**Six-axis industrial robot arm, 10 kg class**

**Who needs it and why**
- Cell builders buy our arms from the catalogue for test labs and machine shops. They want one that loads samples and small workpieces and turns them over.
- Middle-priced: cost matters, but not ahead of accuracy and uptime.
- 3,000 a year.

**Work**
- Payload 10 kg, its centre up to 100 mm ahead of the tool face and 50 mm off its axis.
- Reach 1,420 mm from the base axis to the wrist centre.
- First three axes at least 170°/s, wrist axes at least 350°/s.
- Base turns at least 300° in all, the tool at least 600°.
- Repeatability ±0.1 mm at the tool face.

**Fits with**
- Existing pedestals: top 350 mm square, four M16 bolts on a 250 mm square.
- Separate controller cabinet: 200 V three-phase, 1 kW average.
- Grippers with an ISO 9409-1-40-4-M6 face; an adapter is acceptable.
- Air at 5 bar and 24 V signals for a gripper, switched on the arm. Gripper lines, a bundle up to 15 mm thick, run inside the forearm and wrist.

**Limits**
- At most 150 kg without the cabinet.
- Two-shift running indoors, in grinding dust and light oil mist.
- Lubricant can be renewed on the pedestal.
- The arm holds its pose when power fails, and restarts without re-referencing after a month switched off.
- ISO 10218-1 applies; the first three axes need mechanical end stops.

**Our shop and suppliers**
- Machining, turning, grinding, hobbing, heat treatment, sheet metal, welding, moulding, printing, finishing, electronics and assembly. Outside: foundries, forges, extruders, rubber firms, and makers of drives, bearings and pneumatics. We have no machines that generate spiral gear teeth or grind tooth flanks.

**Design reasoning**

**What the load asks of each axis**

I start with the arm stretched out level. The shoulder sits 150 mm ahead of the base axis, the upper arm is 600 mm long, and the wrist centre lies 640 mm ahead of the elbow axis and 200 mm above it. That gives 150 + 600 + √(640² + 200²) = 1,420 mm. The tool face is 100 mm further, so the payload's centre can hang 1.47 m from the shoulder.

My mass estimates are 16 kg for the upper arm, 20 for the elbow, 11 for the forearm and 3 for the wrist head. The shoulder then holds 9.81 × (16 × 0.3 + 20 × 0.72 + 11 × 1.1 + 3 × 1.3 + 10 × 1.47) = 490 N·m. The elbow holds about 183 N·m by the same sum. With the wrist bent, payload and wrist head put about 22 N·m on J4 and on J5, and J6 sees 98 N × 0.05 m = 4.9 N·m.

The shoulder gets an 8 N·m, 4,000 rpm motor through 121:1. At 80% efficiency the motor could give 774 N·m, so the reducer's 600 N·m rating governs. The elbow gets a 2 N·m, 5,000 rpm motor through 140:1, good for 224 N·m. The base axis carries no gravity torque. Its 1,225 N·m peak turns an estimated 70 kg·m² of stretched arm at 17.5 rad/s², which reaches 210°/s in about 0.2 s.

Planetary reducers would be cheaper for these three axes. But 3 arcmin of backlash at 1.47 m is 1.3 mm, so I buy cycloidal ones. I could also move the elbow motor down to the shoulder and drive through a belt. That motor weighs 3.4 kg and costs the shoulder only 20 N·m where it is, so a belt isn't worth having.

**Keeping the middle hollow**

Gripper lines must run inside, so a 50 mm passage stays open from J4 to the tool face. Raising the forearm 200 mm above the elbow axis lets lines enter J4 from behind. In line with that axis, the elbow motor would block the way.

The J5 and J6 motors could sit behind J4 and drive through nested tubes. With 4 mm walls and 2 mm gaps, two tubes add 24 mm to the bore and take J4's 90 mm bearing to 114. I put both motors in the side of the forearm instead, one behind the other, and their spur and hypoid pairs in a case on that same side. Two equal bevel gears turn the last corner; the passage runs past the first and through the second.

Each wrist axis has a 0.65 N·m motor, a spur pair and a hypoid pair:

- J4: 76/16 × 60/4 = 71.25:1
- J5: 44/12 × 40/2 = 73.3:1
- J6: 38/18 × 40/2 = 42.2:1

At 70% efficiency, and within what pinions, bearings and keys bear, that gives 32, 33 and 19 N·m. Hollow strain-wave units would have less play, but three more precision reducers don't suit a middle-priced arm. They remain the fallback.

We can't generate spiral teeth, so the hypoid pinions are cylindrical and the rings are milled soft. They are then case-hardened, the rings in a quench press, their seats are ground, and each pair is lapped and kept together. Graded shims set the mesh. I estimate 184 minutes of tooth milling for the three rings, or 9,200 machine hours a year. That is the dearest consequence of this choice.

**Joints that must not slip**

The upper arm hangs on nine M10 screws at 47 kN each, six at 55 mm radius and three at 36. At a friction of 0.12 they hold 0.12 × 47,000 × (6 × 0.055 + 3 × 0.036) = 2,470 N·m, against a 1,500 N·m peak. A bare 16 mm head over an 11 mm hole would press on the aluminium at 443 MPa and sink in. So each group of three bears on a 4 mm plate of 42CrMo4 with 844 mm² of contact, which brings it to 167 MPa. That is still about the yield strength of sand-cast A356-T6, so the preload left after settling has to be measured, and the plates widened if it falls short.

The elbow's six M8 screws, at about 29.5 kN and 32.5 mm radius, hold 690 N·m against 612. That margin is only 13%, and tightening by torque alone scatters more than that, so they are tightened by angle to yield and renewed whenever they are taken out. Pilots centre both joints, and two diamond pins in each only clock them.

End stops are steel pins, with rubber sleeves on the moving side of J1 and on the J2 and J3 pins. J1's pin and sleeve meet at 170.2°, just past the ±170° travel. J2 stops at −95° and +165°, and J3 at −83° and +213° between the links. J1's 18 mm pin is meant to bend in a crash; a thread in its end draws it out for renewal.

**Castings and the rest**

The base is sand-cast iron, where weight does no harm. The moving links are aluminium: iron is about 2.7 times as dense, and the shoulder has only 110 N·m of static torque to spare.

The turret, upper arm, elbow and wrist case are sand-cast in A356, because they need cores and 3,000 a year doesn't call for pressure-die tooling. The upper arm's shank is a closed box, about 112 × 53 mm with walls of 8 to 9 mm. Its section modulus is about 58,000 mm³, so the shoulder's 1,500 N·m peak bends it at 26 MPa, against a fatigue strength of about 60 for A356-T6; notches are still to be worked out. Its core stands on prints through three 40 mm holes in the inner wall. The forearm and wrist head are simpler inside, with one sand core each, and go into gravity dies. The thin forearm cover is pressure die-cast. The sand and gravity castings mostly get 1.5° of draft and about 3 mm of stock on milled faces.

Spur gears are hobbed or shaped from 16MnCr5 and case-hardened. Cable covers are 2 mm laser-cut, folded sheet. Encoder caps are moulded in glass-filled nylon and stand on O-rings, since dust and oil mist would reach the boards. Motors, brakes, reducers, bearings and seals are bought.

**Cables that twist**

The J1 motor stands 85.5 mm off the axis and drives a centre gear, which frees a 34 mm tube for the 18.5 mm harness. The harness twists ±170° over 357 mm, or 476°/m. Over J4's 270 mm, ±190° would twist it by 704°/m. Robot cables are mostly rated for 180 to 360°/m, so the controller keeps J4 to ±95°, or 352°/m, in cable rated for 360. The brief sets no travel there, and J5 bends both ways, so the tool can still point anywhere. Both runs need a life test, J4 first. Before J1's, its free run must grow to 475 mm, which brings it to 358°/m in the same cable; where the extra 118 mm finds room has to be worked out. The model that follows still has J1's short run, which holds up its release. The J5 and J6 encoder lines, which pass through J4, are therefore fine loose wires with one thin screened pair each. Round J2 and J3 the harness hangs in loops between rubber-lined clamps.

**Putting it together**

Assembly goes upward from the base: J1 reducer and cable tube, turret, J1 motor, J2 reducer and motor, upper arm, elbow. The wrist is built on the bench. J6's ring is pressed on before its pinion goes in, so the teeth take no push. The bearing that steadies the long J5 shaft slides on in retaining compound, so no press force passes through the motor. The harness is then threaded, before the connector plate closes the base and the covers go on.

**Against the brief**

- Payload: met on static torque at every axis. The reducers' tilting capacity must be confirmed with their supplier.
- Reach: met, 1,420 mm.
- Speed: met by motor speed and ratio for each axis moving alone, at 210, 190 and 210°/s, then 420, 400 and 710°/s. Met too when J5 and J6 both run at 350°/s in the sense that adds up: J6's gears also follow J5, and the sum of 700°/s stays under 710. A 40/16 spur pair would let J6 share J4's motor pinion, but at 50:1 the sum couldn't pass 600°/s.
- Travel: met, 340° at the base and 720° at the tool.
- Repeatability: to be tested, and at risk. J5's lapped play is 0.03 × 2π/(4 × 40) = 0.0012 rad, or ±0.06 mm at the tool face. Its spur pair adds 0.16/(17.6 × 20) = 0.00045 rad, which makes ±0.08 mm before the other five axes add theirs. Unless the load keeps this play on one side, the wrist needs the strain-wave units. Even backlash round a full turn is asked of the lapping, not yet shown.
- Pedestal: met. The foot is 283 mm square, with four 18 mm holes on a 250 mm square, and its stop rib reaches 160 mm from the axis, inside the top's 175.
- Supply: 200 V met; 1 kW average to be tested.
- Tool face: met only with a separate adapter, which isn't drawn yet and must let the gripper lines out. The flange itself has six M4 threads on a 60 mm circle round the 50 mm bore.
- Gripper services: air is met up to a valve on the elbow, whose outlets are blanked until a gripper is fitted. Signals are met only with a Y-cord in the box, which isn't in the model yet: the valve's plug takes the one tool socket but uses only 0 V and two outputs, so the cord leads 24 V, 0 V and two inputs on to a gripper's sensors. In J4 the lines share the bore with an 8.5 mm harness on the axis, which leaves 20 mm beside it for the 15 mm bundle. Running inside is missed in part: between the forearm's mouth and the front ring of the wrist head, the lines cross about 250 mm in the open. Even hanging free all 740 mm from the elbow axis to the tool face, they are twisted 486°/m by J6's ±360°, too much for cables rated for 360. A rotary feedthrough at the flange or a longer free run has to be worked out, and then their flexing life tested. A tube across the gap would block the head when J5 folds back, so the buyer must say whether this open stretch will do.
- Mass: met, 130 kg against 150.
- Dust, oil mist and two-shift life: to be tested, except that the harness at J1, twisted past its cables' rating, misses two-shift life as drawn.
- Lubricant: met at J1 to J4 and in the wrist case, which have outside plugs. The bevel gears' room in the wrist head has none and shares the case's oil through the J5 hub's bearings; how well it drains is to be tested.
- Holding on power failure: all six motors have spring-applied brakes; holding torque to be tested.
- Restart after a month: met by calculation. Six boards at 6 µA use 26 mAh of the AA cells' 2,500 or so.
- ISO 10218-1: J1 to J3 have end stops; their strength at full speed and load is to be tested, and the rest with the controller.
- Cost: not costed; the sum is due before release.

design.py (build123d, millimetres) builds the pieces and their assembly, and ends with product, the parts list, where each made piece names the folder of its shop programs. Part 1 of 5:

FILE: design.py
"""Six-axis hollow-wrist industrial robot: 10 kg payload, 1420 mm reach.

Each link is drawn with X forward, Y to its left and Z up. Round pieces stand on the Z of their joint.
"""
import functools
import math
from collections import defaultdict, namedtuple

from build123d import *


def top(z, x=0, y=0):
    return Plane((x, y, z), (1, 0, 0), (0, 0, 1)).location


def under(z, x=0, y=0):
    return Plane((x, y, z), (1, 0, 0), (0, 0, -1)).location


def left(y, x=0, z=0):
    return Plane((x, y, z), (1, 0, 0), (0, 1, 0)).location


def right(y, x=0, z=0):
    return Plane((x, y, z), (1, 0, 0), (0, -1, 0)).location


def front(x, y=0, z=0):
    return Plane((x, y, z), (0, 1, 0), (1, 0, 0)).location


def rear(x, y=0, z=0):
    return Plane((x, y, z), (0, -1, 0), (-1, 0, 0)).location


def polar(radius, angle):
    return radius * math.cos(math.radians(angle)), radius * math.sin(math.radians(angle))


def bolt_circle(d, count, start=0):
    return [polar(d / 2, start + k * 360 / count) for k in range(count)]


def grid(xs, ys):
    return [(x, y) for x in xs for y in ys]


def oblong(x0, x1, y0, y1, radius):
    return [(x0, y0, radius), (x1, y0, radius), (x1, y1, radius), (x0, y1, radius)]


def square(side, radius):
    return oblong(-side / 2, side / 2, -side / 2, side / 2, radius)


def disc(d, x=0, y=0):
    return oblong(x - d / 2, x + d / 2, y - d / 2, y + d / 2, d / 2)


def octagon(across, flat, radius):
    a, f = across / 2, flat / 2
    return [(x, y, radius) for x, y in ((a, -f), (a, f), (f, a), (-f, a), (-a, f), (-a, -f), (-f, -a), (f, -a))]


# seat: the face under the heads; grip: from there to the tapped face
Screws = namedtuple("Screws", "seat spots d length grip kind", defaults=["Cap screw"])
Gear = namedtuple("Gear", "module teeth shift backlash", defaults=[0, 0.08])
Hypoid = namedtuple("Hypoid", "starts teeth pitch offset inner outer addendum dedendum")
Bearing = namedtuple("Bearing", "bore outside width")
Motor = namedtuple("Motor", "side flat length boss flange spigot spigot_high circle shaft shaft_long key key_long")
Plug = namedtuple("Plug", "thread d high long")
Reducer = namedtuple("Reducer", "outside body length flange pin_circle pin eccentric bore sun planet crank hollow")

SHOULDER_X, SHOULDER_Z, ARM_LONG, FOREARM_UP, WRIST_X, FLANGE_X = 150, 450, 600, 200, 640, 100
POSE = {"J1": 0, "J2": 41, "J3": -3, "J4": -65, "J5": 80, "J6": 0}
RANGE = {"J1": (-170, 170), "J2": (-90, 160), "J3": (-80, 205), "J4": (-95, 95), "J5": (-190, 190), "J6": (-360, 360)}
PASSAGE = 50  # for tool lines, through forearm and flange

# ---- Shop sizes
DRAFT, STOCK, LEAD_IN, PLAY, PRESS = 1.5, 3, 0.5, 0.04, 0.01
PRESSURE_ANGLE, DRILL_POINT, CLAMP_HOLE = 20, 140, 6.5
NIP = 0.2  # the gap that stays under a cap when it clamps a bearing
SEAL_WASHER = 1
SHEET, BEND_RADIUS, K_FACTOR, SHIM = 2, 2, 0.38, 0.5
GASKET_SHEET, GASKET = 0.5, 0.4  # free and squeezed
CORD, GROOVE_DEEP, GROOVE_WIDE = 1.5, 1.2, 2  # of all O-rings
PITCH = {2.5: 0.45, 3: 0.5, 4: 0.7, 5: 0.8, 6: 1, 8: 1.25, 10: 1.5, 12: 1.75, 16: 2}
CLEARANCE = {2.5: 2.7, 3: 3.4, 4: 4.5, 5: 5.5, 6: 6.6, 8: 9, 10: 11}
HEAD = {2.5: 4.5, 3: 5.5, 4: 7, 5: 8.5, 6: 10, 8: 13, 10: 16}
COUNTERBORE = {3: 6, 4: 7.5, 5: 9.5, 6: 11, 8: 14, 10: 20}

# ---- Servo motors: z = 0 is the flange face, the shaft points to -z, the sockets to +x
LARGE = Motor(130, 56, 164, 10, 14, 110, 5, 145, 19, 30, 6, 16)
MEDIUM = Motor(90, 36, 108, 0, 10, 80, 5, 100, 14, 20, 4, 10)
SMALL = Motor(60, 44, 78, 0, 10, 50, 4, 70, 9, 14, 3, 8)
MOTOR_SEALS, MOTOR_SEAL_Z = {LARGE: Bearing(21, 30, 5), MEDIUM: Bearing(16, 24, 5), SMALL: Bearing(11, 19, 5)}, -3.5  # in the front shield, open to the gears
M12, M17, M23 = Plug(12, 15, 18, 24), Plug(17, 21, 22, 38), Plug(23, 28, 29, 52)
M12_STRAIGHT = Plug(12, 16, 45, 0)
CAP_ACROSS, CAP_FLAT, CAP_HIGH, CAP_SKIRT, CAP_WALL = 84, 36, 35, 12, 2.5
CAP_SOCKET = front(39, 0, 22.5)
CAP_RING, CAP_MOUTH = 82, 78.2  # the O-ring under each cap and end plate, and the inside of the rim that bears on it
SMALL_CAP_D, SMALL_CAP_SKIRT, SMALL_CAP_HIGH, SMALL_CAP_WALL, SMALL_CAP_RING = 54, 13.5, 33.5, 2, 56
SMALL_CAP_SOCKET = front(8, 0, 21.5)
END_SCREWS = {name: Screws(under(-motor.shaft_long - grip), [(0, 0)], d, length, grip, kind) for name, motor, d, length, grip, kind in (
    ("J1", LARGE, 6, 16, 4.5, "Countersunk screw"), ("J2", LARGE, 6, 50, 38, "Cap screw"), ("J3", MEDIUM, 4, 30, 23, "Cap screw"),
    *((joint, SMALL, 3, 25, 20, "Countersunk screw") for joint in ("J4", "J6")))}
BOARD_D, BOARD_THICK, BOARD_UP = 46, 1.6, 7
BOARD_PLUG_X = -12
MAGNET_D, MAGNET_UP, HOLDER_SPIGOT = 6, 2, 4  # the rotor ends as far under the motor's end as the magnet stands over it
BOARD_SCREWS = Screws(top(BOARD_THICK), grid([0], [-18, 18]), 2.5, 6, BOARD_THICK)
CAP_SCREWS = Screws(top(CAP_SKIRT + 1), grid([-14, 14], [-42, 42]), 3, 20, CAP_SKIRT + 1)
SMALL_CAP_SCREWS = Screws(top(2.5), bolt_circle(64, 4, 45), 3, 8, 2.5)
END_PLATE_SCREWS = Screws(top(LARGE.boss - 4), bolt_circle(112, 4, 30), 4, 14, LARGE.boss - 4)
LARGE_MOTOR_SCREWS = Screws(top(LARGE.flange), bolt_circle(LARGE.circle, 4, 45), 8, 25, LARGE.flange)
MEDIUM_MOTOR_SCREWS = Screws(top(MEDIUM.flange), bolt_circle(MEDIUM.circle, 4, 45), 6, 20, MEDIUM.flange)
SMALL_MOTOR_SCREWS = Screws(under(-8), bolt_circle(SMALL.circle, 4, 45), 4, 16, 8)
SUNK_MOTOR_SCREWS = Screws(under(-4), SMALL_MOTOR_SCREWS.spots, 4, 12, 4)

# ---- Cycloidal reducers: z = 0 is the carrier's face
PINS, CRANKS, CARRIER_PILOT = 40, 3, 3.5
J1_REDUCER = Reducer(235, 200, 48, (4, 43), 180, 7, 1.5, 44, Gear(1.5, 39), Gear(1.5, 36), 16, True)
J2_REDUCER = Reducer(190, 160, 55, (30, 50), 140, 6, 1.2, 34, Gear(1, 18), Gear(1, 54), 14, False)
J3_REDUCER = Reducer(138, 114, 48, (29, 41), 100, 4, 0.9, 14, Gear(0.8, 12, 0.3), Gear(0.8, 42, -0.3), 10, False)
J1_CARRIER_SCREWS = Screws(under(-16), [polar(68, a + b) for a in (60, 180, 300) for b in (-20, 0, 20)], 10, 30, 16)
J1_WASHER, J1_FLANGE = Bearing(8.4, 21, 4), 14  # DIN 7349, and the turret's flange under it
J1_CASE_SCREWS = Screws(top(J1_REDUCER.flange[1] + J1_FLANGE + J1_WASHER.width), [polar(108, a) for a in (20, 48, 151, 172, 191, 210, 240, 270, 288)], 8, 35, J1_FLANGE + J1_WASHER.width)
J2_LANDS, J2_GROUP = (60, 180, 300), ((55, -11), (55, 11), (36, 0))  # three screws (radius, angle) on each land of the carrier
J2_WEB, J2_PLATE_THICK, J2_PLATE_EDGE = 12, 4, 10  # the arm's hub, and the steel plate under each group of heads
J2_CARRIER_SCREWS = Screws(under(-J2_WEB - J2_PLATE_THICK), [polar(r, a + b) for a in J2_LANDS for r, b in J2_GROUP], 10, 30, J2_WEB + J2_PLATE_THICK)
J2_DOWELS, J2_DOWEL = [polar(60, J2_LANDS[0] - 27), polar(60, J2_LANDS[1] + 27)], (8, 16)
J2_CASE_SCREWS = Screws(under(37), bolt_circle(175, 16, 11.25), 6, 25, 13)
J3_CARRIER_SCREWS = Screws(under(-18), [polar(32.5, a + b) for a in (60, 180, 300) for b in (-13, 13)], 8, 30, 18)
J3_CASE_SCREWS = Screws(under(29), bolt_circle(127, 12, 15), 5, 22, 12)
J3_RING_THICK, J3_DOWELS, J3_DOWEL = 4, [polar(41, a) for a in (60, 300)], (6, 14)
PIN_POSITION = 0.05  # the zone for a diamond pin's hole
J1_GREASE_WAY, GREASE_BORE = (0, -76), 6  # through the J1 reducer to the outlet in the base

# ---- Cable holds and earth points
LINK_EARTH_SCREW = Screws(top(1), [(0, 0)], 5, 8, 1)  # over a ring terminal, whose lead leaves along -y
TONGUE_HIGH, TONGUE_NOTCHES, MOUNT_HIGH = 85, (42, 75), 8
TONGUE_SCREWS = Screws(top(SHEET), grid([-7, 7], [-18]), 4, 8, SHEET)
MOUNT_SCREW = Screws(top(3), [(0, 0)], 4, 10, 3)
CLAMP_BORE = 16
CLAMP_SCREWS = Screws(top(2), grid([0], [-15.5, 15.5]), 4, 10, 2)
DOWEL_D, DOWEL_LONG = 4, 12

# ---- Base
FOOT, FOOT_HIGH, FOOT_HOLES, FOOT_HOLE = 283, 22, 250, 18
BASE_LOW_R, BASE_TOP_R, BASE_TOP, BASE_WALL, BASE_FLANK, BASE_BACK = 138, 124, 259, 8, 16, -130
J1_UNIT = top(BASE_TOP - 2)
FOOT_CLAMPS, DECK_CLAMPS = grid([-88, 88], [-130, 130]), [polar(72, a + b) for a in (0, 120, 240) for b in (-12, 12)]  # clamping holes
PLATE_THICK, PLATE_WIDE, PLATE_HIGH = 6, 148, 186  # connector plate
PLATE_AT = rear(BASE_BACK, 0, 142)
PLATE_SCREWS = Screws(top(PLATE_THICK), grid([-66, 66], [-82, 0, 82]), 5, 14, PLATE_THICK)
INLET_AT, BATTERY_AT, BASE_TONGUE = top(PLATE_THICK, 28, 0), top(PLATE_THICK, -32, -28), under(0, 10, -32) * Rot(Z=-90)
INLET_OUTLET, INLET_EARTH = under(-20, -8, -32), under(-18, 0, 47)
EARTH_SCREW = Screws(under(-1), [(-12, -32)], 5, 6, 1)
FLOOR_EARTH_SCREW = Screws(top(PLATE_THICK), [(-26, 42)], 5, 6, 0)  # for the cabinet's own earth lead
INLET_SCREWS = Screws(top(5), grid([-16, 16], [-65, 65]), 4, 10, 5)  # heavy-duty housing, size 24B
BATTERY_SCREWS = Screws(top(35), grid([0], [-32, 32]), 4, 40, 35)
AIR_INLETS, FUSE_XY, FUSE_DEEP = [(-42, 58), (-42, 30)], (-14, 56), 28
TUBE_BORE, TUBE_D, TUBE_TOP = 34, 40, 92
TUBE_SCREWS = Screws(under(-4), bolt_circle(56, 3, 60), 4, 10, 4)
CENTRE_WHEEL, J1_PINION, CENTRE_WHEEL_Z = Gear(1.5, 85), Gear(1.5, 29), (69, 81)
CENTRE_BEARING_Z, SNAP_GROOVE, SHAFT_GROOVE, TUBE_GROOVE_Z = 71.5, 53.3, 38.5, 4
CENTRE_BEARING, TUBE_SEAL = Bearing(TUBE_D, 52, 7), Bearing(TUBE_D, 52, 7)
STOP_RADIUS, BUMPER_D, BUMPER_HIGH, BUMPER_PIN, BUMPER_SUNK = 135, 28, 18, 20, 26
STOP_PIN, STOP_SUNK, STOP_HIGH = 18, 40, 38
J1_STOP, J1_BUMPER = top(BASE_TOP, STOP_RADIUS), under(300, -STOP_RADIUS)
J1_OUTLET = right(-1.5 - BASE_TOP_R, J1_GREASE_WAY[0], BASE_TOP - 11)

# ---- Turret
TURRET_D, TURRET_LOW, TURRET_RIM, TURRET_TOP = 262, 300, 326, 350
J1_MOTOR_ANGLE = 97
TURRET_CLAMPS = [(-142, -23), (150, 22), (-100, 72), (58, -108)]  # clamping holes
J1_MOTOR_X, J1_MOTOR_Y = polar((CENTRE_WHEEL.teeth + J1_PINION.teeth) * J1_PINION.module / 2, J1_MOTOR_ANGLE)
J1_MOTOR = top(TURRET_TOP, J1_MOTOR_X, J1_MOTOR_Y) * Rot(Z=180)
HOOD_RIM, J2_MOTOR_Y, UPRIGHT_FACE, J2_CARRIER_Y = -14, -46, -66, -116
J2_MOTOR = left(J2_MOTOR_Y, SHOULDER_X, SHOULDER_Z) * Rot(Z=90)
J2_UNIT = left(J2_CARRIER_Y, SHOULDER_X, SHOULDER_Z)
UPRIGHT_ROUND = [(48, 298, 6), (200, 298, 12), (204, 366, 20), (247, 410, 90), (247, 490, 95), (190, 547, 95), (110, 547, 95), (53, 490, 95), (44, 380, 40)]
UPRIGHT_HOOD = [(46, 296, 6), (203, 296, 12), (207, 362, 20), (240, 395, 30), (240, 512, 16), (218, 534, 16), (92, 534, 16), (68, 510, 16), (62, 380, 40)]
HOOD_POCKET = oblong(-69, 69, -72, 69, 16)
HOOD_THREAD = top(SHOULDER_Z + 84, 157, -21)  # for a motor cover, on a spot face in the hood's slope
J2_BUMPERS = [right(UPRIGHT_FACE, SHOULDER_X, SHOULDER_Z) * Pos(*polar(112, a)) for a in (215, 255)]
J2_GREASE = front(SHOULDER_X + 95, -55.5, SHOULDER_Z)
REAR_EYEBOLTS, TOP_EYEBOLTS, EYEBOLT_DEEP = grid([-130], [26, -48]), grid([153, 185], [-43]), 19  # for DIN 580 M10: shank 17, collar 25
SHIELD_X, SHIELD_Y, SHIELD_Z, SHIELD_LEAN, SHIELD_SLOPE, SHIELD_ROOF, SHIELD_CHEEK = -82, (-75, -15), (334, 405), 19, 86, 68, 14
TURRET_TONGUE, TURRET_SADDLE, RIM_MOUNT = (at * Rot(Z=-90) for at in (top(TURRET_TOP, -20, -6), top(TURRET_TOP, -36.5, -110), top(TURRET_RIM - 3, 78, 56)))
TURRET_EARTH = top(TURRET_TOP, -50, -56)  # under the shield
TURRET_SIDE, TURRET_SIDE_STEP = left(J1_MOTOR_Y + 68, J1_MOTOR_X, 325), 5  # two bosses, and the wall set back between them
J1_GREASE = TURRET_SIDE * Pos(Z=-TURRET_SIDE_STEP)
SHIELD_SCREWS = Screws(rear(SHIELD_X, -45, 347), grid([-15, 15], [0]), 5, 12, SHEET)

# ---- Upper arm: outlines as (x, z, radius) and (y, z, radius)
ARM_PARTING, ARM_INSIDE, ARM_OUTSIDE, ARM_LOW_FACE, ARM_TOP_FACE = -135, -123, -176, -88, -91
ARM_LOW_BACK, ARM_TOP_BACK = -138, -120
ARM_SIDE = [(-121, -97, 97), (121, -97, 97), (58, 195, 200), (55, 490, 300), (81, 671, 70), (-81, 671, 70), (-55, 490, 300), (-58, 195, 200)]
ARM_PLAN = [(ARM_LOW_BACK, -120, 0), (-85, -120, 0), (-85, 60, 120), (ARM_INSIDE, 200, 200), (ARM_INSIDE, 455, 200), (-88, 560, 80), (-88, 700, 0),
            (ARM_TOP_BACK, 700, 0), (ARM_TOP_BACK, 605, 80), (-160, 485, 300), (ARM_OUTSIDE, 380, 400), (ARM_OUTSIDE, 205, 250), (ARM_LOW_BACK, 45, 150)]
ARM_ROOM_SIDE = [(-70, 102, 18), (70, 102, 18), (50, 195, 200), (47, 490, 200), (51, 522, 16), (-51, 522, 16), (-47, 490, 200), (-50, 195, 200)]
ARM_ROOM_PLAN = [(-139, 85, 0), (-101, 85, 0), (-131, 198, 200), (-131, 457, 200), (-103, 542, 0), (-132, 542, 0), (-152, 483, 250), (-167, 380, 400), (-167, 206, 250)]
ARM_HOLES, ARM_HOLE, LUG_HALF = (178, 314, 445), 40, 42
ARM_HOLE_RIMS, ARM_HOLE_FLARE = ((6.4, 14), (0, 0), (1.8, -6.5)), 2.5  # rise and slope of the inner face at each hole
J2_ON_ARM = left(J2_CARRIER_Y) * Rot(Z=30)
J3_CARRIER_Y = -50
J3_ON_ARM = right(J3_CARRIER_Y, 0, ARM_LONG)
DUCT_AT, DUCT_LONG, DUCT_WIDE, DUCT_HIGH = right(ARM_OUTSIDE, 0, 315), 200, 44, 24
DUCT_SCREWS = Screws(top(SHEET), grid([-31, 31], [-80, 80]), 5, 10, SHEET)
DUCT_SADDLES = [DUCT_AT * Pos(0, y) * Rot(Z=90) for y in (-92, 92)]
ARM_EARTH = DUCT_AT * Pos(12, -25)  # under the duct

# ---- Elbow housing and J4
ELBOW_PARTING, J3_MOTOR_Y, SHELF_TOP, GEAR_CASE_LOW, GUARD_Y = -30, -17, 80, 63, 82
J3_UNIT, J3_MOTOR = right(J3_CARRIER_Y), left(J3_MOTOR_Y) * Rot(Z=180)
ELBOW_PLATE = [(-55, -55, 16), (66, -55, 30), (208, 58, 10), (208, 74, 6), (-55, 74, 6)]
J3_MOTOR_PAD = [(-54, -54, 16), (58, -54, 10), (73, -38, 10), (73, 73, 6), (-54, 73, 6)]
J3_BUMPER = right(-70, *polar(88, 25))  # meets the lug on the upper arm
J3_GREASE, ELBOW_EDGE_HOLES = rear(-53, ELBOW_PARTING), grid([0], [24, -24, -36])
GEARBOX_BACK, GEARBOX_FRONT, GEARBOX_ACROSS, GEARBOX_FLAT = 108, 206, 152, 84
J4_HYPOID, WRIST_HYPOID = Hypoid(4, 60, 4.5, 25, 47, 57, 1.15, 1.5), Hypoid(2, 40, 4, 20, 34, 41, 1.05, 1.4)
HYPOID_PLAY, HYPOID_SHIFT = 0.015, 0.1  # on each flank: the play of a lapped pair, and what the pinion's teeth gain from the ring's
PINION_R = 7  # pitch radius of the hypoid pinions, which are cylindrical
NECK_COVE = 5  # radius between a pinion's neck and its collar
J4_RING_X, J4_BEARING_Z, J4_RING_BACK = 168, -33, -17
J4_UNIT = rear(J4_RING_X, 0, FOREARM_UP)
J4_BEARING, J4_PINION_BEARING = Bearing(90, 130, 16), Bearing(17, 40, 13.25)
J4_WHEEL_Z = (104, 112, 120)  # along the pinion: hub face, and both faces of the teeth
CONE_WIDE, CUP_WIDE, CUP_SPACER, CUP_SHOULDER, CAGE_ROOM = 12, 11, 3, 37, 4  # two bearings 30203, back to back, and the abutment that clears their cages
J4_CONES = (J4_WHEEL_Z[0] - 2 * J4_PINION_BEARING.width - CUP_SPACER, J4_WHEEL_Z[0])  # their outer faces
J4_CUPS = (J4_CONES[0] + J4_PINION_BEARING.width - CUP_WIDE, J4_CONES[1] - J4_PINION_BEARING.width + CUP_WIDE)
J4_FRONT_SEAL, J4_REAR_SEAL = Bearing(100, 114, 7), Bearing(58, 72, 7)
MOTOR_PINION, J4_WHEEL = Gear(0.8, 16, 0.3), Gear(0.8, 76, -0.3)
J4_PINION_X, J4_PINION_Y = J4_RING_X - PINION_R, J4_HYPOID.offset
J4_MOTOR_X = J4_PINION_X - (MOTOR_PINION.teeth + J4_WHEEL.teeth) * J4_WHEEL.module / 2
J4_PLATE_THICK, J4_WHEEL_ROOM = 8, 66
J4_PLATE = under(GEAR_CASE_LOW - GASKET - J4_PLATE_THICK, J4_MOTOR_X, J4_PINION_Y)
J4_PLATE_OUTLINE = oblong(-33, 82, -56, 48, 8)
J4_PLATE_SCREWS = Screws(top(0), grid([-16, 29, 74], [-48, 41]), 5, 20, J4_PLATE_THICK + GASKET)
J4_HUB_SHIM = Bearing(60, 68, NIP)  # inside the ring gear's screws, so that they don't dish it; chosen up to 0.02 thinner than its gap
J4_RING_SCREWS = Screws(top(-12), bolt_circle(74, 4), 5, 16, 5.2)
FOREARM_SCREWS = Screws(top(-12), [polar(37, a + b) for a in (45, 135, 225, 315) for b in (-15, 15)], 5, 50, 40)
J4_CAP_SCREWS = Screws(under(-44), bolt_circle(144, 8, 22.5), 5, 16, 6)
J4_COVER_SCREWS = Screws(top(64), bolt_circle(138, 4, 45), 5, 12, 4)
J4_RETAINER_THICK = 4
J4_RETAINER_SCREWS = Screws(top(J4_CUPS[1] + J4_RETAINER_THICK), bolt_circle(50, 4, 45), 4, 12, J4_RETAINER_THICK + NIP)
SIGHT_GLASS = left(GEARBOX_ACROSS / 2 + 1, 137, 229)
J4_VENT, J4_REAR_DRAIN, J4_DRAIN = (left(GEARBOX_ACROSS / 2 - 1, x, z) for x, z in ((117, 234), (117, 181), (133, 181)))
J4_INLET, J4_SUMP = top(287, 146), left(GUARD_Y, 187, GEAR_CASE_LOW + 8)
J4_PORTS = [(J4_INLET, 10, 28), (J4_DRAIN, 10, 24), (J4_VENT, 6, 42), (J4_REAR_DRAIN, 6, 31), (J4_SUMP, 6, 41)]  # face, thread and depth; each has a plug
BOX_AT, BOX_LONG, BOX_WIDE, BOX_HIGH, LID_HIGH, BOX_WALL = top(SHELF_TOP, -17, 32), 180, 110, 64, 26, 3
BOX_SCREWS = Screws(top(BOX_WALL), grid([-22, 32], [-66, -2]), 5, 12, BOX_WALL)
LID_SCREWS = Screws(top(BOX_HIGH + BOX_WALL), grid([-48, 48], [-83, 83]), 4.2, 16, BOX_WALL, "Tapping screw")
GUARD_X, GUARD_Z, GUARD_CORNER = (52, 125), (-57, 60), 50
GUARD_SCREWS = Screws(left(GUARD_Y + SHEET, 108, 78), grid([-8, 8], [0]), 5, 12, SHEET)
AIR_OUTLETS, TOOL_SOCKET = [(72, 34), (72, 12)], (72, -16)
SHELF_SADDLE, SHELF_TONGUE = top(SHELF_TOP, 62, -36) * Rot(Z=90), top(SHELF_TOP, 56, 24) * Rot(Z=90)
ELBOW_EARTH = top(SHELF_TOP, 44, 20)
J4_DOWELS = [(0, -48), (50, -48)]
VALVE_AT = top(15, 32, 52)
VALVE_SCREWS = Screws(top(6), grid([-5], [-25, 25]), 4.2, 16, 6, "Tapping screw")
VALVE_PORTS = [front(30, y, z) for y, z in grid([-10, 10], [10, 26])]
BOX_GLAND = front(BOX_WIDE / 2, 14, 44)

# ---- Forearm: sections as (y, z, radius)
FOREARM_BACK, FOREARM_MOUTH, FOREARM_FRONT, BAY_FRONT, BAY_FACE = 220, 415, 525, 511, -97
FOREARM_PARTING = -92
FOREARM_RINGS = (66, 88)  # O-rings inside and outside the bolt circle
FOREARM_SECTION = [(-113, -47, 6), (FOREARM_PARTING, -59, 4), (22, -56, 14), (52, -26, 14), (52, 26, 14), (22, 56, 14), (FOREARM_PARTING, 59, 4), (-113, 47, 6)]
PASSAGE_SECTION = [(-25, -50, 14), (19, -50, 10), (46, -23, 10), (46, 23, 10), (19, 50, 10), (-25, 50, 14)]
BAY_OUTLINE = oblong(238, BAY_FRONT + 2, -52, 52, 5)
BAY_COVER_OUTLINE, BAY_COVER_HIGH = oblong(226, BAY_FRONT - 1, -56, 56, 10), 15
BAY_FLOOR, BAY_WALL, WINDOW_D = -30.5, 5.5, 32
BAY_WINDOW, GROMMET_BORE = right(BAY_FLOOR, 376, -29), 9  # far forward, to leave the harness a long run in which to twist
BAY_EARTH, BAY_MOUNT = right(BAY_FLOOR - 6, 264, -36) * Rot(Z=90), right(BAY_FLOOR - 6, 326, -32)  # on bosses
POST_HIGH, PASSAGE_POST = 16, top(PASSAGE_SECTION[0][1], 342, 8)  # holds the harness clear of the tool passage
POST_SCREW = Screws(under(-4), [(0, 0)], 5, 12, 4)  # from under the forearm
END_SEAL, END_SEAL_HIGH = 1.5, 4.5  # foam between cover and end wall
FOREARM_PADS = grid([301], [12, 40])  # tapped from below, for equipment
BAY_SCREWS = Screws(right(BAY_FACE - GASKET - 5), grid([242, 420, 484], [-50.5, 50.5]), 4, 14, 5 + GASKET)

# ---- Wrist, from the wrist centre
CASE_BACK, CASE_INSIDE, CASE_COVER, CASE_PARTING, CHAMBER_DEEP = FOREARM_FRONT - WRIST_X, -55.5, -103, -96, 28
CASE_SIDE = [(-118, -55, 5), (53, -52, 51), (53, 52, 51), (-118, 55, 5)]
CASE_PLAN = [(-130, -113, 0), (-82, -113, 14), (-70, -109, 14), (70, -109, 0), (70, -54, 0), (-78, -54, 14), (-104, -43, 14), (-130, -43, 0)]
WRIST_COVER_OUTLINE = [(-52, -18, 8), (-28, -52, 20), (52, -52, 51), (52, 52, 51), (-28, 52, 20), (-52, 18, 8)]
J5_RING_Z, J6_RING_Z = 78, 95
J5_RING_SEAT, BEVEL_SEAT = SHIM - 8, 63  # the ground faces that these gears stand on
J5_PINION, J5_WHEEL, J6_PINION, J6_WHEEL = Gear(0.8, 12, 0.3), Gear(0.8, 44, -0.3), Gear(0.8, 18, 0.3), Gear(0.8, 38, -0.3)  # both pairs on the same centres
WRIST_CENTRES = (J5_PINION.teeth + J5_WHEEL.teeth) * J5_WHEEL.module / 2
J5_SHAFT, J6_SHAFT = (-J5_RING_Z - PINION_R, WRIST_HYPOID.offset), (PINION_R - J6_RING_Z, -WRIST_HYPOID.offset)
J5_MOTOR_YZ, J6_MOTOR_YZ = ((y + polar(WRIST_CENTRES, a)[0], z + polar(WRIST_CENTRES, a)[1]) for (y, z), a in ((J5_SHAFT, 3), (J6_SHAFT, 12)))
BRACKET_LONG, BRACKET_WIDE = 122, 48
BRACKET_FOOT, BRACKET_DOWELS = under(-BRACKET_LONG), grid([-19.5, 19.5], [-10])
J5_MOTOR, J6_MOTOR = rear(BAY_FRONT - BRACKET_LONG, *J5_MOTOR_YZ), rear(BAY_FRONT, *J6_MOTOR_YZ)
BRACKET_SCREWS = Screws(under(-BRACKET_LONG - 8), grid([-12, 12], [-15]), 5, 20, 8)
J5_BEARING, J6_BEARING = Bearing(50, 66, 8), Bearing(70, 86, 8)
J5_BEARING_Z, J5_SHOULDER, J5_RETAINER_THICK = 62, 60, 3
J5_RETAINER_Z = J5_BEARING_Z + J5_BEARING.width
WRIST_PINION_BEARING, CROSS_BEARING, SHAFT_BEARING = Bearing(12, 32, 10), Bearing(15, 28, 7), Bearing(12, 21, 5)
SHAFT_JOURNAL = SHAFT_BEARING.bore - 0.02  # a sliding fit, with room for retaining compound
OUTBOARD_BEARING, OUTBOARD_Z, RING_ROOM = Bearing(20, 32, 7), 100, 86  # in the cover, so that the J6 ring runs between bearings
WRIST_WHEEL_Z = (87, 95.5, 103.5)  # along the pinions: hub face, and both faces of the teeth
PINION_SPACER, PINION_COLLAR = 11, 17
PINION_BEARINGS_Z = (WRIST_WHEEL_Z[0] - 2 * WRIST_PINION_BEARING.width - PINION_SPACER, WRIST_WHEEL_Z[0] - WRIST_PINION_BEARING.width)
WRIST_SEAL, FLANGE_SEAL, SHAFT_SEAL = Bearing(55, 63, 5), Bearing(70, 80, 5), Bearing(12, 18, 3)
BEVEL, BEVEL_FACE = Gear(2, 40), 7  # straight stub teeth
BEVEL_SECTION = Gear(BEVEL.module, BEVEL.teeth * math.sqrt(2), 0, HYPOID_PLAY)  # the teeth on the back cone, as lapped
HEAD_D, HEAD_INSIDE, HEAD_SIDE, HEAD_FRONT = 104, 29, 49, 59
HUB_PILOT, HUB_GROOVE, CLAMP_PILOT, CLAMP_GROOVES, BEVEL_GROOVE = 85, 47, 88, (57, 61), 64.8
J5_UNIT, J6_UNIT = right(0), front(0)
WRIST_DOWELS = grid([-62], [-47, 47])
CASE_INNER_SCREWS = Screws(front(CASE_BACK + 7), grid([-35], [-30, 22, 40]), 5, 14, 7)
CASE_OUTER_SCREWS = Screws(rear(BAY_FRONT - WRIST_X + 6), grid([106], [-41, 0, 41]), 5, 20, 8)
PINION_RETAINER_THICK = 6
PINION_RETAINER_SCREWS = Screws(rear(-WRIST_WHEEL_Z[0] - PINION_RETAINER_THICK), [(73, 0), (92.5, 0.5), (66, 28), (70, -29)], 4, 16, PINION_RETAINER_THICK + NIP, "Countersunk screw")
J5_RETAINER_SCREWS = Screws(top(J5_RETAINER_Z + J5_RETAINER_THICK), bolt_circle(74, 6), 4, 10, J5_RETAINER_THICK + NIP, "Countersunk screw")
J5_RING_SCREWS = Screws(top(76.3), bolt_circle(39, 6), 4, 16, 8.5, "Countersunk screw")
CROSS_SHAFT_END, CROSS_SEAT, CROSS_SHRINK, J6_HUB = 101.5, 14, 0.03, 26  # H6/s5, both ground: at its loosest it holds 60 N m without its key
J6_RING_SCREW = Screws(top(CROSS_SHAFT_END + 5), [(0, 0)], 5, 16, 5, "Countersunk screw")
WRIST_COVER_THICK, WRIST_OIL_PLUGS = 6, grid([-28], [-24, 24])
WRIST_COVER_SCREWS = Screws(top(WRIST_COVER_THICK + GASKET - CASE_COVER), [polar(47.5, a) for a in (0, 50, 100, 180, 260, 310)], 3, 14, WRIST_COVER_THICK + GASKET, "Countersunk screw")
HEAD_SCREWS = Screws(under(HEAD_INSIDE), [polar(47, a) for a in (75, 115, 158, 202, 245, 285)], 4, 25, HEAD_SIDE - HEAD_INSIDE)
J6_HOUSING_SCREWS = Screws(top(74), [polar(47.5, a) for a in (-140, -100, -60, -20, 20, 60, 100, 140)], 3, 25, 15)
FLANGE_SCREWS = Screws(top(94), bolt_circle(60, 6), 4, 35, 27.2)


# ======== Features ========
FEATURES = {}  # each piece's machined features, for its program and its list of threads
_open = []


def piece(make):
    """Builds a piece once, and keeps the features that went into it."""
    @functools.cache
    @functools.wraps(make)
    def made(*sizes):
        _open.append([])
        part = make(*sizes)
        FEATURES[id(part)] = _open.pop()
        return part
    return made


def note(kind, **sizes):
    _open[-1].append({"kind": kind, **sizes})


def outline(corners, at=Location()):
    """A face through corners (x, y, radius)."""
    points, arcs = [Vector(x, y) for x, y, _ in corners], []
    for k, (_, _, radius) in enumerate(corners):
        p = points[k]
        a, b = (points[k - 1] - p).normalized(), (points[(k + 1) % len(points)] - p).normalized()
        half = math.acos(a.dot(b)) / 2
        run = radius / math.tan(half)
        arcs.append((p + a * run, p + (a + b).normalized() * (radius / math.sin(half) - radius), p + b * run))
    edges = []
    for (start, middle, end), (onward, _, _) in zip(arcs, arcs[1:] + arcs[:1]):
        if (end - start).length > 1e-6:
            edges.append(Edge.make_three_point_arc(start, middle, end))
        if (onward - end).length > 1e-6:
            edges.append(Edge.make_line(end, onward))
    return at * Face(Wire(edges))


def way(at, local=(0, 0, 1)):
    return (at * Pos(*local)).position - at.position


def prism(corners, high, at=Location()):
    return Solid.extrude(outline(corners, at), way(at) * high)


def pad(corners, high, at=Location(), edge=0, draft=DRAFT):
    """A drafted block with a rounded far edge; a negative height grows the other way."""
    sketch = outline(corners if outline(corners).normal_at().Z > 0 else corners[::-1])
    block = Solid.extrude_taper(sketch, (0, 0, abs(high)), draft)
    if edge:
        block = block.fillet(edge, block.edges().group_by(Axis.Z)[-1])
    return at * (block if high > 0 else block.mirror(Plane.XY))


def rounded(solid, radius, z):
    """A solid whose edges at one height are filleted."""
    return solid.fillet(radius, [e for e in solid.edges() if all(abs((e @ k).Z - z) < 1e-3 for k in (0, 0.5, 1))])


def parted(corners, at, above, below, edge=0):
    """A block that is drafted both ways from its parting."""
    return pad(corners, above, at, edge).fuse(pad(corners, -below, at, edge))


def blend(*sections):
    """A solid through sections (corners, place)."""
    return Solid.make_loft([outline(*section).outer_wire() for section in sections], ruled=True)


def sculpt(side, parting, profile, edge):
    """A link: its side outline, drafted from a parting across Y, cut to its profile and rounded all along both rims."""
    body = (parted(side, right(parting), 70, 70) & profile).solid()
    walls = [f for f in body.faces() if abs(f.normal_at().Y) < 0.1]
    rims = [e for f in body.faces() if f not in walls for e in f.edges() if any(e in w.edges() for w in walls)]
    return body.fillet(edge, rims)


def chamfered(profile):
    """(radius, z) points of a profile given as (diameter, z) or (diameter, z, chamfer)."""
    points, out = [Vector(p[0] / 2, p[1]) for p in profile], []
    for k, p in enumerate(points):
        beside = (points[k - 1], points[(k + 1) % len(points)])
        out += [p + (q - p).normalized() * profile[k][2] for q in beside] if len(profile[k]) > 2 else [p]
    return [(p.X, p.Y) for p in out]


def section(profile):
    return Face(Wire.make_polygon([(r, 0, z) for r, z in chamfered(profile)]))


def spun(profile, at=Location()):
    return at * Solid.revolve(section(profile), 360, Axis.Z)


def rod(d, z0, z1, at=Location()):
    return at * Solid.make_cylinder(d / 2, z1 - z0, Plane.XY.offset(z0))


def ring(inside, outside, z0, z1):
    return [(inside, z0), (outside, z0), (outside, z1), (inside, z1)]


def ring_groove(d, seat, z):
    """The points, rising in z, of an O-ring's groove on a spigot that goes into a seat."""
    floor, z0, z1 = seat - 2 * GROOVE_DEEP, z - GROOVE_WIDE / 2, z + GROOVE_WIDE / 2
    return [(d, z0), (floor, z0), (floor, z1), (d, z1)]


def hexagon(across):
    return [(*polar(across / math.sqrt(3), 60 * k), 0) for k in range(6)]


def cut(*solids):
    add(list(solids), mode=Mode.SUBTRACT)


def turn(profile):
    """A turned body about Z."""
    note("turn", profile=chamfered(profile))
    revolve(section(profile), Axis.Z)


def cove(d, z, radius):
    """A round-bottomed groove in a turned body."""
    note("cove", d=d, z=z, radius=radius)
    revolve(outline(oblong(d / 2, d / 2 + 3 * radius, z - radius, z + radius, radius), right(0)), Axis.Z, mode=Mode.SUBTRACT)


def mill(at, corners, high=8):
    """A milled face or pocket: clears the outline from its floor at `at` upward."""
    note("mill", at=at, corners=corners, high=high)
    extrude(outline(corners, at), high, dir=way(at), mode=Mode.SUBTRACT)


def trim(at, corners, deep):
    """A milled outside contour."""
    note("trim", at=at, corners=corners, deep=deep)
    extrude(outline(corners, at), 200, both=True, mode=Mode.INTERSECT)


def bore(at, *steps):
    """A stepped seat (diameter, depth), each step with a lead-in."""
    note("bore", at=at, steps=steps)
    profile, z = [(0, 0)], 0
    for d, deep in steps:
        profile += [(d + 2 * LEAD_IN, z), (d, z - LEAD_IN), (d, -deep)]
        z = -deep
    cut(spun([*profile, (0, z)], at))


def face_groove(at, inside, outside, deep):
    note("face groove", at=at, inside=inside, outside=outside, deep=deep)
    cut(spun(ring(inside, outside, -deep, 0), at))


def cap_groove(at, seat):
    """For the O-ring under an encoder's cap."""
    face_groove(at, seat - GROOVE_DEEP - GROOVE_WIDE - 0.2, seat - GROOVE_DEEP + GROOVE_WIDE - 0.2, GROOVE_DEEP)


def bumper_seat(at):
    bore(at, (BUMPER_PIN, BUMPER_SUNK))


def point(d):
    return d / 2 / math.tan(math.radians(DRILL_POINT / 2))


def drill(at, spots, d, deep, kind="drill"):
    """Holes: drilled, "flat" at the bottom, or finished with a "ream"er."""
    note(kind, at=at, spots=spots, d=d, deep=deep)
    end = {"drill": [(0, -deep - point(d))], "flat": [(0, -deep)], "ream": [(d - 0.2, -deep), (d - 0.2, -deep - 1), (0, -deep - 1 - point(d - 0.2))]}
    cut(*[spun([(0, 0), (d, 0), (d, -deep), *end[kind]], at * Pos(*spot)) for spot in spots])


def tap(at, spots, d, deep, drilled=None):
    """Tapped holes, drilled three pitches past the thread."""
    core, drilled = d - PITCH[d], drilled or deep + 3 * PITCH[d]
    note("tap", at=at, spots=spots, d=d, deep=deep, drilled=drilled)
    cut(*[spun([(0, 0), (d, 0), (d, -deep), (core, -deep), (core, -drilled), (0, -drilled - point(core))], at * Pos(*spot)) for spot in spots])


def tap_for(screws, frame=Location(), deep=None, drilled=None):
    tap(frame * screws.seat * Pos(Z=-screws.grip), screws.spots, screws.d, deep or screws.length - screws.grip + 1.6 * PITCH[screws.d], drilled)


def clear_for(screws, frame=Location(), sunk=0):
    """Clearance holes, with countersinks or with counterbores `sunk` deep."""
    at = frame * screws.seat
    if sunk:
        drill(at * Pos(Z=sunk), screws.spots, COUNTERBORE[screws.d], sunk, "flat")
    drill(at, screws.spots, CLEARANCE[screws.d], screws.grip + 0.3)
    if screws.kind == "Countersunk screw":
        mouth = 2.24 * screws.d
        note("countersink", at=at, spots=screws.spots, d=mouth)
        cut(*[spun([(0, 0), (mouth, 0), (0, -mouth / 2)], at * Pos(*spot)) for spot in screws.spots])


def clear_for_sealed(screws, frame=Location(), sunk=0):
    """Counterbores that are deeper by a sealing washer."""
    clear_for(screws._replace(seat=screws.seat * Pos(Z=-SEAL_WASHER), grip=screws.grip - SEAL_WASHER), frame, sunk + SEAL_WASHER)


def keyway_reach(d, wide):
    return d / 2 + 0.4 * wide + 0.2


def keyway(d, wide, z0, z1):
    """A hub's keyway on +x, for a square key (DIN 6885)."""
    reach = keyway_reach(d, wide)
    note("keyway", wide=wide, reach=reach, z0=z0, z1=z1)
    extrude(outline(oblong(0, reach, -wide / 2, wide / 2, 0), top(z0)), z1 - z0, mode=Mode.SUBTRACT)


def key_seat(d, wide, z):
    return front(d / 2 - 0.6 * wide, 0, z)


def key_outline(wide, long):
    return oblong(-wide / 2, wide / 2, -long / 2, long / 2, wide / 2)


# ======== Teeth ========
def tip_d(gear):
    return gear.module * (gear.teeth + 2 + 2 * gear.shift)


def root_d(gear):
    return tip_d(gear) - 4.5 * gear.module


def half_gap(gear, radius):
    """Half the angle between two involute teeth at a radius."""
    alpha = math.radians(PRESSURE_ANGLE)
    here = math.acos(min(gear.module * gear.teeth * math.cos(alpha) / 2 / radius, 1))
    gap = math.pi / 2 - 2 * gear.shift * math.tan(alpha) + gear.backlash / gear.module
    return math.degrees(gap / gear.teeth - (math.tan(alpha) - alpha) + (math.tan(here) - here))


def gap_outline(gear, root, tip):
    """The gap that lies on +x, open beyond the tips."""
    base = max(gear.module * gear.teeth * math.cos(math.radians(PRESSURE_ANGLE)) / 2, root)
    a, b = ([Vector(polar(r, side * half_gap(gear, r))) for r in (root, base, (2 * base + tip) / 3, tip + 0.2)] for side in (1, -1))
    lines = [(a[0], b[0])] + [(a[0], a[1]), (b[0], b[1])] * (base > root)
    arcs = [a[1:], b[1:], (a[3], (tip + 0.2, 0), b[3])]
    return Wire([Edge.make_three_point_arc(*arc) for arc in arcs] + [Edge.make_line(*line) for line in lines])


def spur_teeth(gear, z0, z1):
    """Hobbed teeth; one of them stands on +x."""
    note("hob", gear=gear, z0=z0, z1=z1)
    gap = Solid.extrude(Pos(Z=z0) * Face(gap_outline(gear, root_d(gear) / 2, tip_d(gear) / 2)), (0, 0, z1 - z0))
    with PolarLocations(0, gear.teeth, 180 / gear.teeth):
        cut(gap)


def bevel_point(along, up):
    """(diameter, z) on a mitre gear whose apex is the origin: `along` the face from the heel, `up` from the pitch cone at the heel."""
    cone = BEVEL.module * BEVEL.teeth / math.sqrt(2)
    shrink = (cone - along) / cone / math.sqrt(2)
    return 2 * (cone + up) * shrink, (cone - up) * shrink


def bevel_teeth(start):
    """Straight teeth that run to the apex; the first gap lies at the angle `start`."""
    cone = BEVEL.module * BEVEL.teeth / math.sqrt(2)
    flat = gap_outline(BEVEL_SECTION, cone - BEVEL.module, cone + BEVEL.module)
    heel = Rot(Z=start) * Rot(Y=45) * Pos(-cone, 0, cone) * flat
    gap = Solid.make_loft([heel.scale(f, about=(0, 0, 0)) for f in (0.8, 1.04)], ruled=True)
    note("teeth", gap=gap, count=BEVEL.teeth, at=under(0))
    with PolarLocations(0, BEVEL.teeth):
        cut(gap)


def hypoid_flank(pair, radius, z, side):
    """The angle on the ring to which one flank of the left-handed pinion sweeps, at a radius and a height over the pitch plane."""
    reach = math.sqrt((PINION_R + pair.dedendum) ** 2 - (PINION_R - max(z, -0.7 * pair.addendum)) ** 2)
    angles = []
    for k in range(-60, 61):
        y = reach * k / 60
        half = pair.pitch / 4 + HYPOID_SHIFT + HYPOID_PLAY - (math.hypot(y, PINION_R - z) - PINION_R) * math.tan(math.radians(PRESSURE_ANGLE))
        angle = math.asin((y + pair.offset) / radius)
        rolled = math.atan2(y, PINION_R - z) * pair.starts - 2 * math.pi * (radius * math.cos(angle) + side * half) / pair.pitch
        angles.append(side * (angle - rolled / pair.teeth))
    return -side * math.degrees(max(angles))


def hypoid_gap(pair, radius):
    """The outline of a gap of the ring, on the upright plane that touches a radius at the gap's middle."""
    middle = sum(hypoid_flank(pair, radius, 0, side) for side in (-1, 1)) / 2

    def flank_point(z, side):
        reach = radius
        for _ in range(3):
            angle = hypoid_flank(pair, reach, z, side)
            reach = radius / math.cos(math.radians(angle - middle))
        return Vector(*polar(reach, angle), z)

    a, b = ([flank_point(z, side) for z in (pair.addendum + 0.1, 0, -pair.dedendum)] for side in (-1, 1))
    return Wire([Edge.make_spline(a), Edge.make_line(a[-1], b[-1]), Edge.make_spline(b[::-1]), Edge.make_line(b[0], a[0])])


def hypoid_teeth(pair):
    """Spiral teeth on the face z = 0, for a pinion that lies along +x at y = -offset."""
    # Rings are quenched in a press and their seats ground true to the teeth; then each hypoid and mitre pair is lapped, marked and kept together
    gap = Solid.make_loft([hypoid_gap(pair, pair.inner - 0.5 + (pair.outer - pair.inner + 1) * k / 4) for k in range(5)])
    note("teeth", gap=gap, count=pair.teeth, at=top(0))
    with PolarLocations(0, pair.teeth):
        cut(gap)


def hypoid_thread(pair, z0, z1):
    """The pinion's left-handed teeth, straight-sided in the axial section; z counts from the ring's centre line."""
    note("worm", pair=pair, z0=z0, z1=z1)
    lead, slope, edges = pair.starts * pair.pitch, math.tan(math.radians(PRESSURE_ANGLE)), []
    heights = [-pair.dedendum + (pair.addendum + pair.dedendum) * k / 6 for k in range(7)]

    def flank(tooth, side):
        return [Vector(polar(PINION_R + h, 360 / lead * (tooth * pair.pitch + side * (pair.pitch / 4 + HYPOID_SHIFT - h * slope)))) for h in heights]

    for k in range(pair.starts):
        rising, falling, middle = flank(k, -1), flank(k, 1), 360 * k / pair.starts
        edges += [Edge.make_spline(rising), Edge.make_three_point_arc(rising[-1], polar(PINION_R + pair.addendum, middle), falling[-1]), Edge.make_spline(falling[::-1]),
                  Edge.make_three_point_arc(falling[0], polar(PINION_R - pair.dedendum, middle + 180 / pair.starts), flank(k + 1, -1)[0])]
    count = math.ceil(36 * (z1 - z0) / lead)
    add(Solid.make_loft([Pos(Z=z) * Rot(Z=-360 * z / lead) * Wire(edges) for z in (z0 + (z1 - z0) * k / count for k in range(count + 1))]))


# ======== Sheet metal ========
Panel = namedtuple("Panel", "at flat", defaults=[Location()])  # where a face lies in the piece, and in the blank


def panel(on, corners, holes=(), thick=SHEET):
    """A flat face of a sheet piece, with the outlines of its holes."""
    sketch = Face(outline(corners).outer_wire(), [outline(hole).outer_wire() for hole in holes])
    note("panel", at=on.at, flat=on.flat * sketch, thick=thick)
    extrude(on.at * sketch, thick, dir=way(on.at))
    return on

def bend(on, start, end, angle):
    """A bend along an edge, with the new face to its left. That face has x along the edge and y = 0 where the bend ends."""
    along = Vector(end) - Vector(start)
    edge = Pos(*start) * Rot(Z=math.degrees(math.atan2(along.Y, along.X)))
    pivot = SHEET + BEND_RADIUS if angle > 0 else -BEND_RADIUS
    allowance = math.radians(abs(angle)) * (BEND_RADIUS + K_FACTOR * SHEET)
    note("bend", flat=on.flat * edge, long=along.length, allowance=allowance, angle=angle)
    cross_section = outline(oblong(0, along.length, 0, SHEET, 0), right(0))
    add(on.at * edge * Solid.revolve(cross_section, abs(angle), Axis((0, 0, pivot), (angle, 0, 0))))
    return Panel(on.at * edge * Pos(Z=pivot) * Rot(X=angle) * Pos(Z=-pivot), on.flat * edge * Pos(Y=allowance))


def holes_for(screws, on=Panel(Location())):
    """Outlines of the clearance holes, as they fall on a face."""
    places = [(on.at.inverse() * screws.seat * Pos(*spot)).position for spot in screws.spots]
    return [disc(CLEARANCE[screws.d], p.X, p.Y) for p in places]


# ======== Base ========
def base_section(radius, back, corner):
    """Round in front, with flat flanks that run to the connector face."""
    nose = radius * math.tan(math.radians(45 + BASE_FLANK / 2))
    half = (radius + back * math.sin(math.radians(BASE_FLANK))) / math.cos(math.radians(BASE_FLANK))
    return [(radius, -nose, radius - 1), (radius, nose, radius - 1), (back, half, corner), (back, -half, corner)]


@functools.cache
def base_skin():
    with BuildPart() as skin:
        add(pad(square(FOOT, 16), FOOT_HIGH + STOCK, top(-STOCK), edge=3))
        cone = blend((base_section(BASE_LOW_R, BASE_BACK - 7, 10), top(10)), (base_section(BASE_TOP_R, BASE_BACK - 2, 10), top(BASE_TOP + STOCK)))
        add(cone.fillet(8, cone.edges().group_by(Axis.Z)[-1]))
        add(pad(oblong(100, STOP_RADIUS + 25, -32, 32, 16), BASE_TOP + 2 * STOCK - 0.5, top(-STOCK), edge=3))  # rib under the J1 stop
    return skin.part


@functools.cache
def base_room():
    with BuildPart() as room:
        cone = blend((base_section(BASE_LOW_R - BASE_WALL, BASE_BACK + 8, 12), top(-20)), (base_section(BASE_TOP_R - BASE_WALL, BASE_BACK + 13, 12), top(BASE_TOP - 20)))
        add(cone.fillet(8, cone.edges().group_by(Axis.Z)[-1]))
        add(pad(disc(80), 50, top(BASE_TOP - 30)))
        add(pad(oblong(-57, 57, -72, 72, 12), -45, PLATE_AT * Pos(Z=20)))
        add(prism(oblong(-107, 107, -PLATE_HIGH / 2 - 2, 121, 0), 10, PLATE_AT))  # the face for the connector plate
    return room.part


@piece
def make_base():
    feet = grid([-FOOT_HOLES / 2, FOOT_HOLES / 2], [-FOOT_HOLES / 2, FOOT_HOLES / 2])  # for four M16 floor bolts
    with BuildPart() as base:
        add(base_skin())
        cut(base_room())
        drill(under(-STOCK), FOOT_CLAMPS, CLAMP_HOLE, FOOT_HIGH + 4)
        drill(top(BASE_TOP + STOCK), DECK_CLAMPS, CLAMP_HOLE, 24)
        mill(under(0), square(FOOT + 50, 10))
        mill(top(BASE_TOP), square(FOOT + 50, 10))
        bore(top(BASE_TOP), (carrier_d(J1_REDUCER), 2))
        clear_for(J1_CARRIER_SCREWS, J1_UNIT, sunk=4)
        drill(under(0), feet, FOOT_HOLE, FOOT_HIGH + 1)
        drill(top(FOOT_HIGH + 1), feet, 28, 3, "flat")
        drill(J1_STOP, [(0, 0)], STOP_PIN, STOP_SUNK, "ream")
        drill(J1_UNIT, [J1_GREASE_WAY], GREASE_BORE + 5.5, GROOVE_DEEP, "flat")  # grease outlet, with an O-ring under the reducer
        drill(J1_UNIT, [J1_GREASE_WAY], 5, 9)
        tap(J1_OUTLET, [(0, 0)], 10, 11)
        drill(J1_OUTLET, [(0, 0)], GREASE_BORE, J1_GREASE_WAY[1] - J1_OUTLET.position.Y + 3)
        tap_for(PLATE_SCREWS, PLATE_AT, 18)
    return base.part


@piece
def make_connector_plate():
    with BuildPart() as plate:
        inlet, cells = INLET_AT.position, BATTERY_AT.position
        windows = [oblong(inlet.X - 17.5, inlet.X + 17.5, -56, 56, 3), oblong(cells.X - 9, cells.X + 9, cells.Y - 7, cells.Y + 7, 3), disc(12.4, *FUSE_XY)]
        panel(Panel(top(0)), oblong(-PLATE_WIDE / 2, PLATE_WIDE / 2, -PLATE_HIGH / 2, PLATE_HIGH / 2, 6), holes_for(PLATE_SCREWS) + windows + [disc(10.4, *xy) for xy in AIR_INLETS], PLATE_THICK)
        for screws, at in ((INLET_SCREWS, INLET_AT), (BATTERY_SCREWS, BATTERY_AT), (TONGUE_SCREWS, BASE_TONGUE), (EARTH_SCREW, Location()), (FLOOR_EARTH_SCREW, Location())):
            tap_for(screws, at, PLATE_THICK + 2)
    return plate.part


# ======== Turret ========
@functools.cache
def turret_skin():
    low = TURRET_LOW - STOCK
    with BuildPart() as skin:
        revolve(outline([(0, low - 4, 0), (TURRET_D / 2, low, 0), (TURRET_D / 2, TURRET_RIM - 2, 6), (78, TURRET_RIM, 5), (74, TURRET_TOP - 4, 8), (0, TURRET_TOP - 1, 0)], right(0)), Axis.Z)
        add(parted(oblong(J1_MOTOR_X - 71, J1_MOTOR_X + 71, low - 2.8, TURRET_TOP + 6, 8), right(0), 34, J1_MOTOR_Y + 70, edge=3))  # seat of the J1 motor
        add(parted(oblong(-153, -72, low - 2.9, 331, 6), right(0), 64, 42, edge=3))  # lifting pad
        add(pad(oblong(SHIELD_X - 3, -50, 312, 358, 6), 78, right(0), edge=3))  # boss for the cable shield
        add(pad(oblong(SHIELD_X - 3, -58, 312, 358, 6), -8, right(0), edge=3))
        add(pad(oblong(-59.5, -14, 314, TURRET_TOP + 6, 4), 119, right(0), edge=2))  # rib under the harness
        add(blend((UPRIGHT_ROUND, right(UPRIGHT_FACE - STOCK)), (UPRIGHT_ROUND, right(UPRIGHT_FACE + 16)), (UPRIGHT_HOOD, right(HOOD_RIM))))
        add(blend((oblong(40, 200, low - 2, 324, 6), right(HOOD_RIM - 6)), (oblong(20, 56, low, 318, 6), right(J1_MOTOR_Y + 60))))  # gusset
        add(pad(oblong(137, 201, -62, -28, 8), 28, top(SHOULDER_Z + 76), edge=2))  # boss for two eyebolts
        add(pad(disc(44), -36, J2_BUMPERS[0] * Pos(Z=STOCK - 0.5), edge=4))  # boss for the rear stop
    return skin.part


@functools.cache
def turret_room():
    with BuildPart() as room:
        add(spun([(0, 280), (179, 280), (176, 316, 2), (138, 316, 2), (136, 340, 2), (40, 340), (38, 370), (0, 370)]))
        add(pad(disc(58, J1_MOTOR_X, J1_MOTOR_Y), 56, top(313)))
        for side in (1, -1):  # pockets under the corners of the motor's seat
            add(pad(disc(30, J1_MOTOR_X + 42 * side, J1_MOTOR_Y + 46), 42, top(280), edge=5))
    return room.part


@functools.cache
def hood_room():
    with BuildPart() as room:
        floor = right(J2_MOTOR_Y + STOCK, SHOULDER_X, SHOULDER_Z)
        add(blend((oblong(-66, 66, -69, 66, 16), floor), (oblong(-67.5, 67.5, -70.5, 67.5, 16), floor * Pos(Z=-45))))
        add(pad(disc(100), 45, floor * Pos(Z=-5)))
        add(pad(oblong(-66, 42, -120, -82, 10), 34, floor * Pos(Z=-45), edge=4))
    return room.part
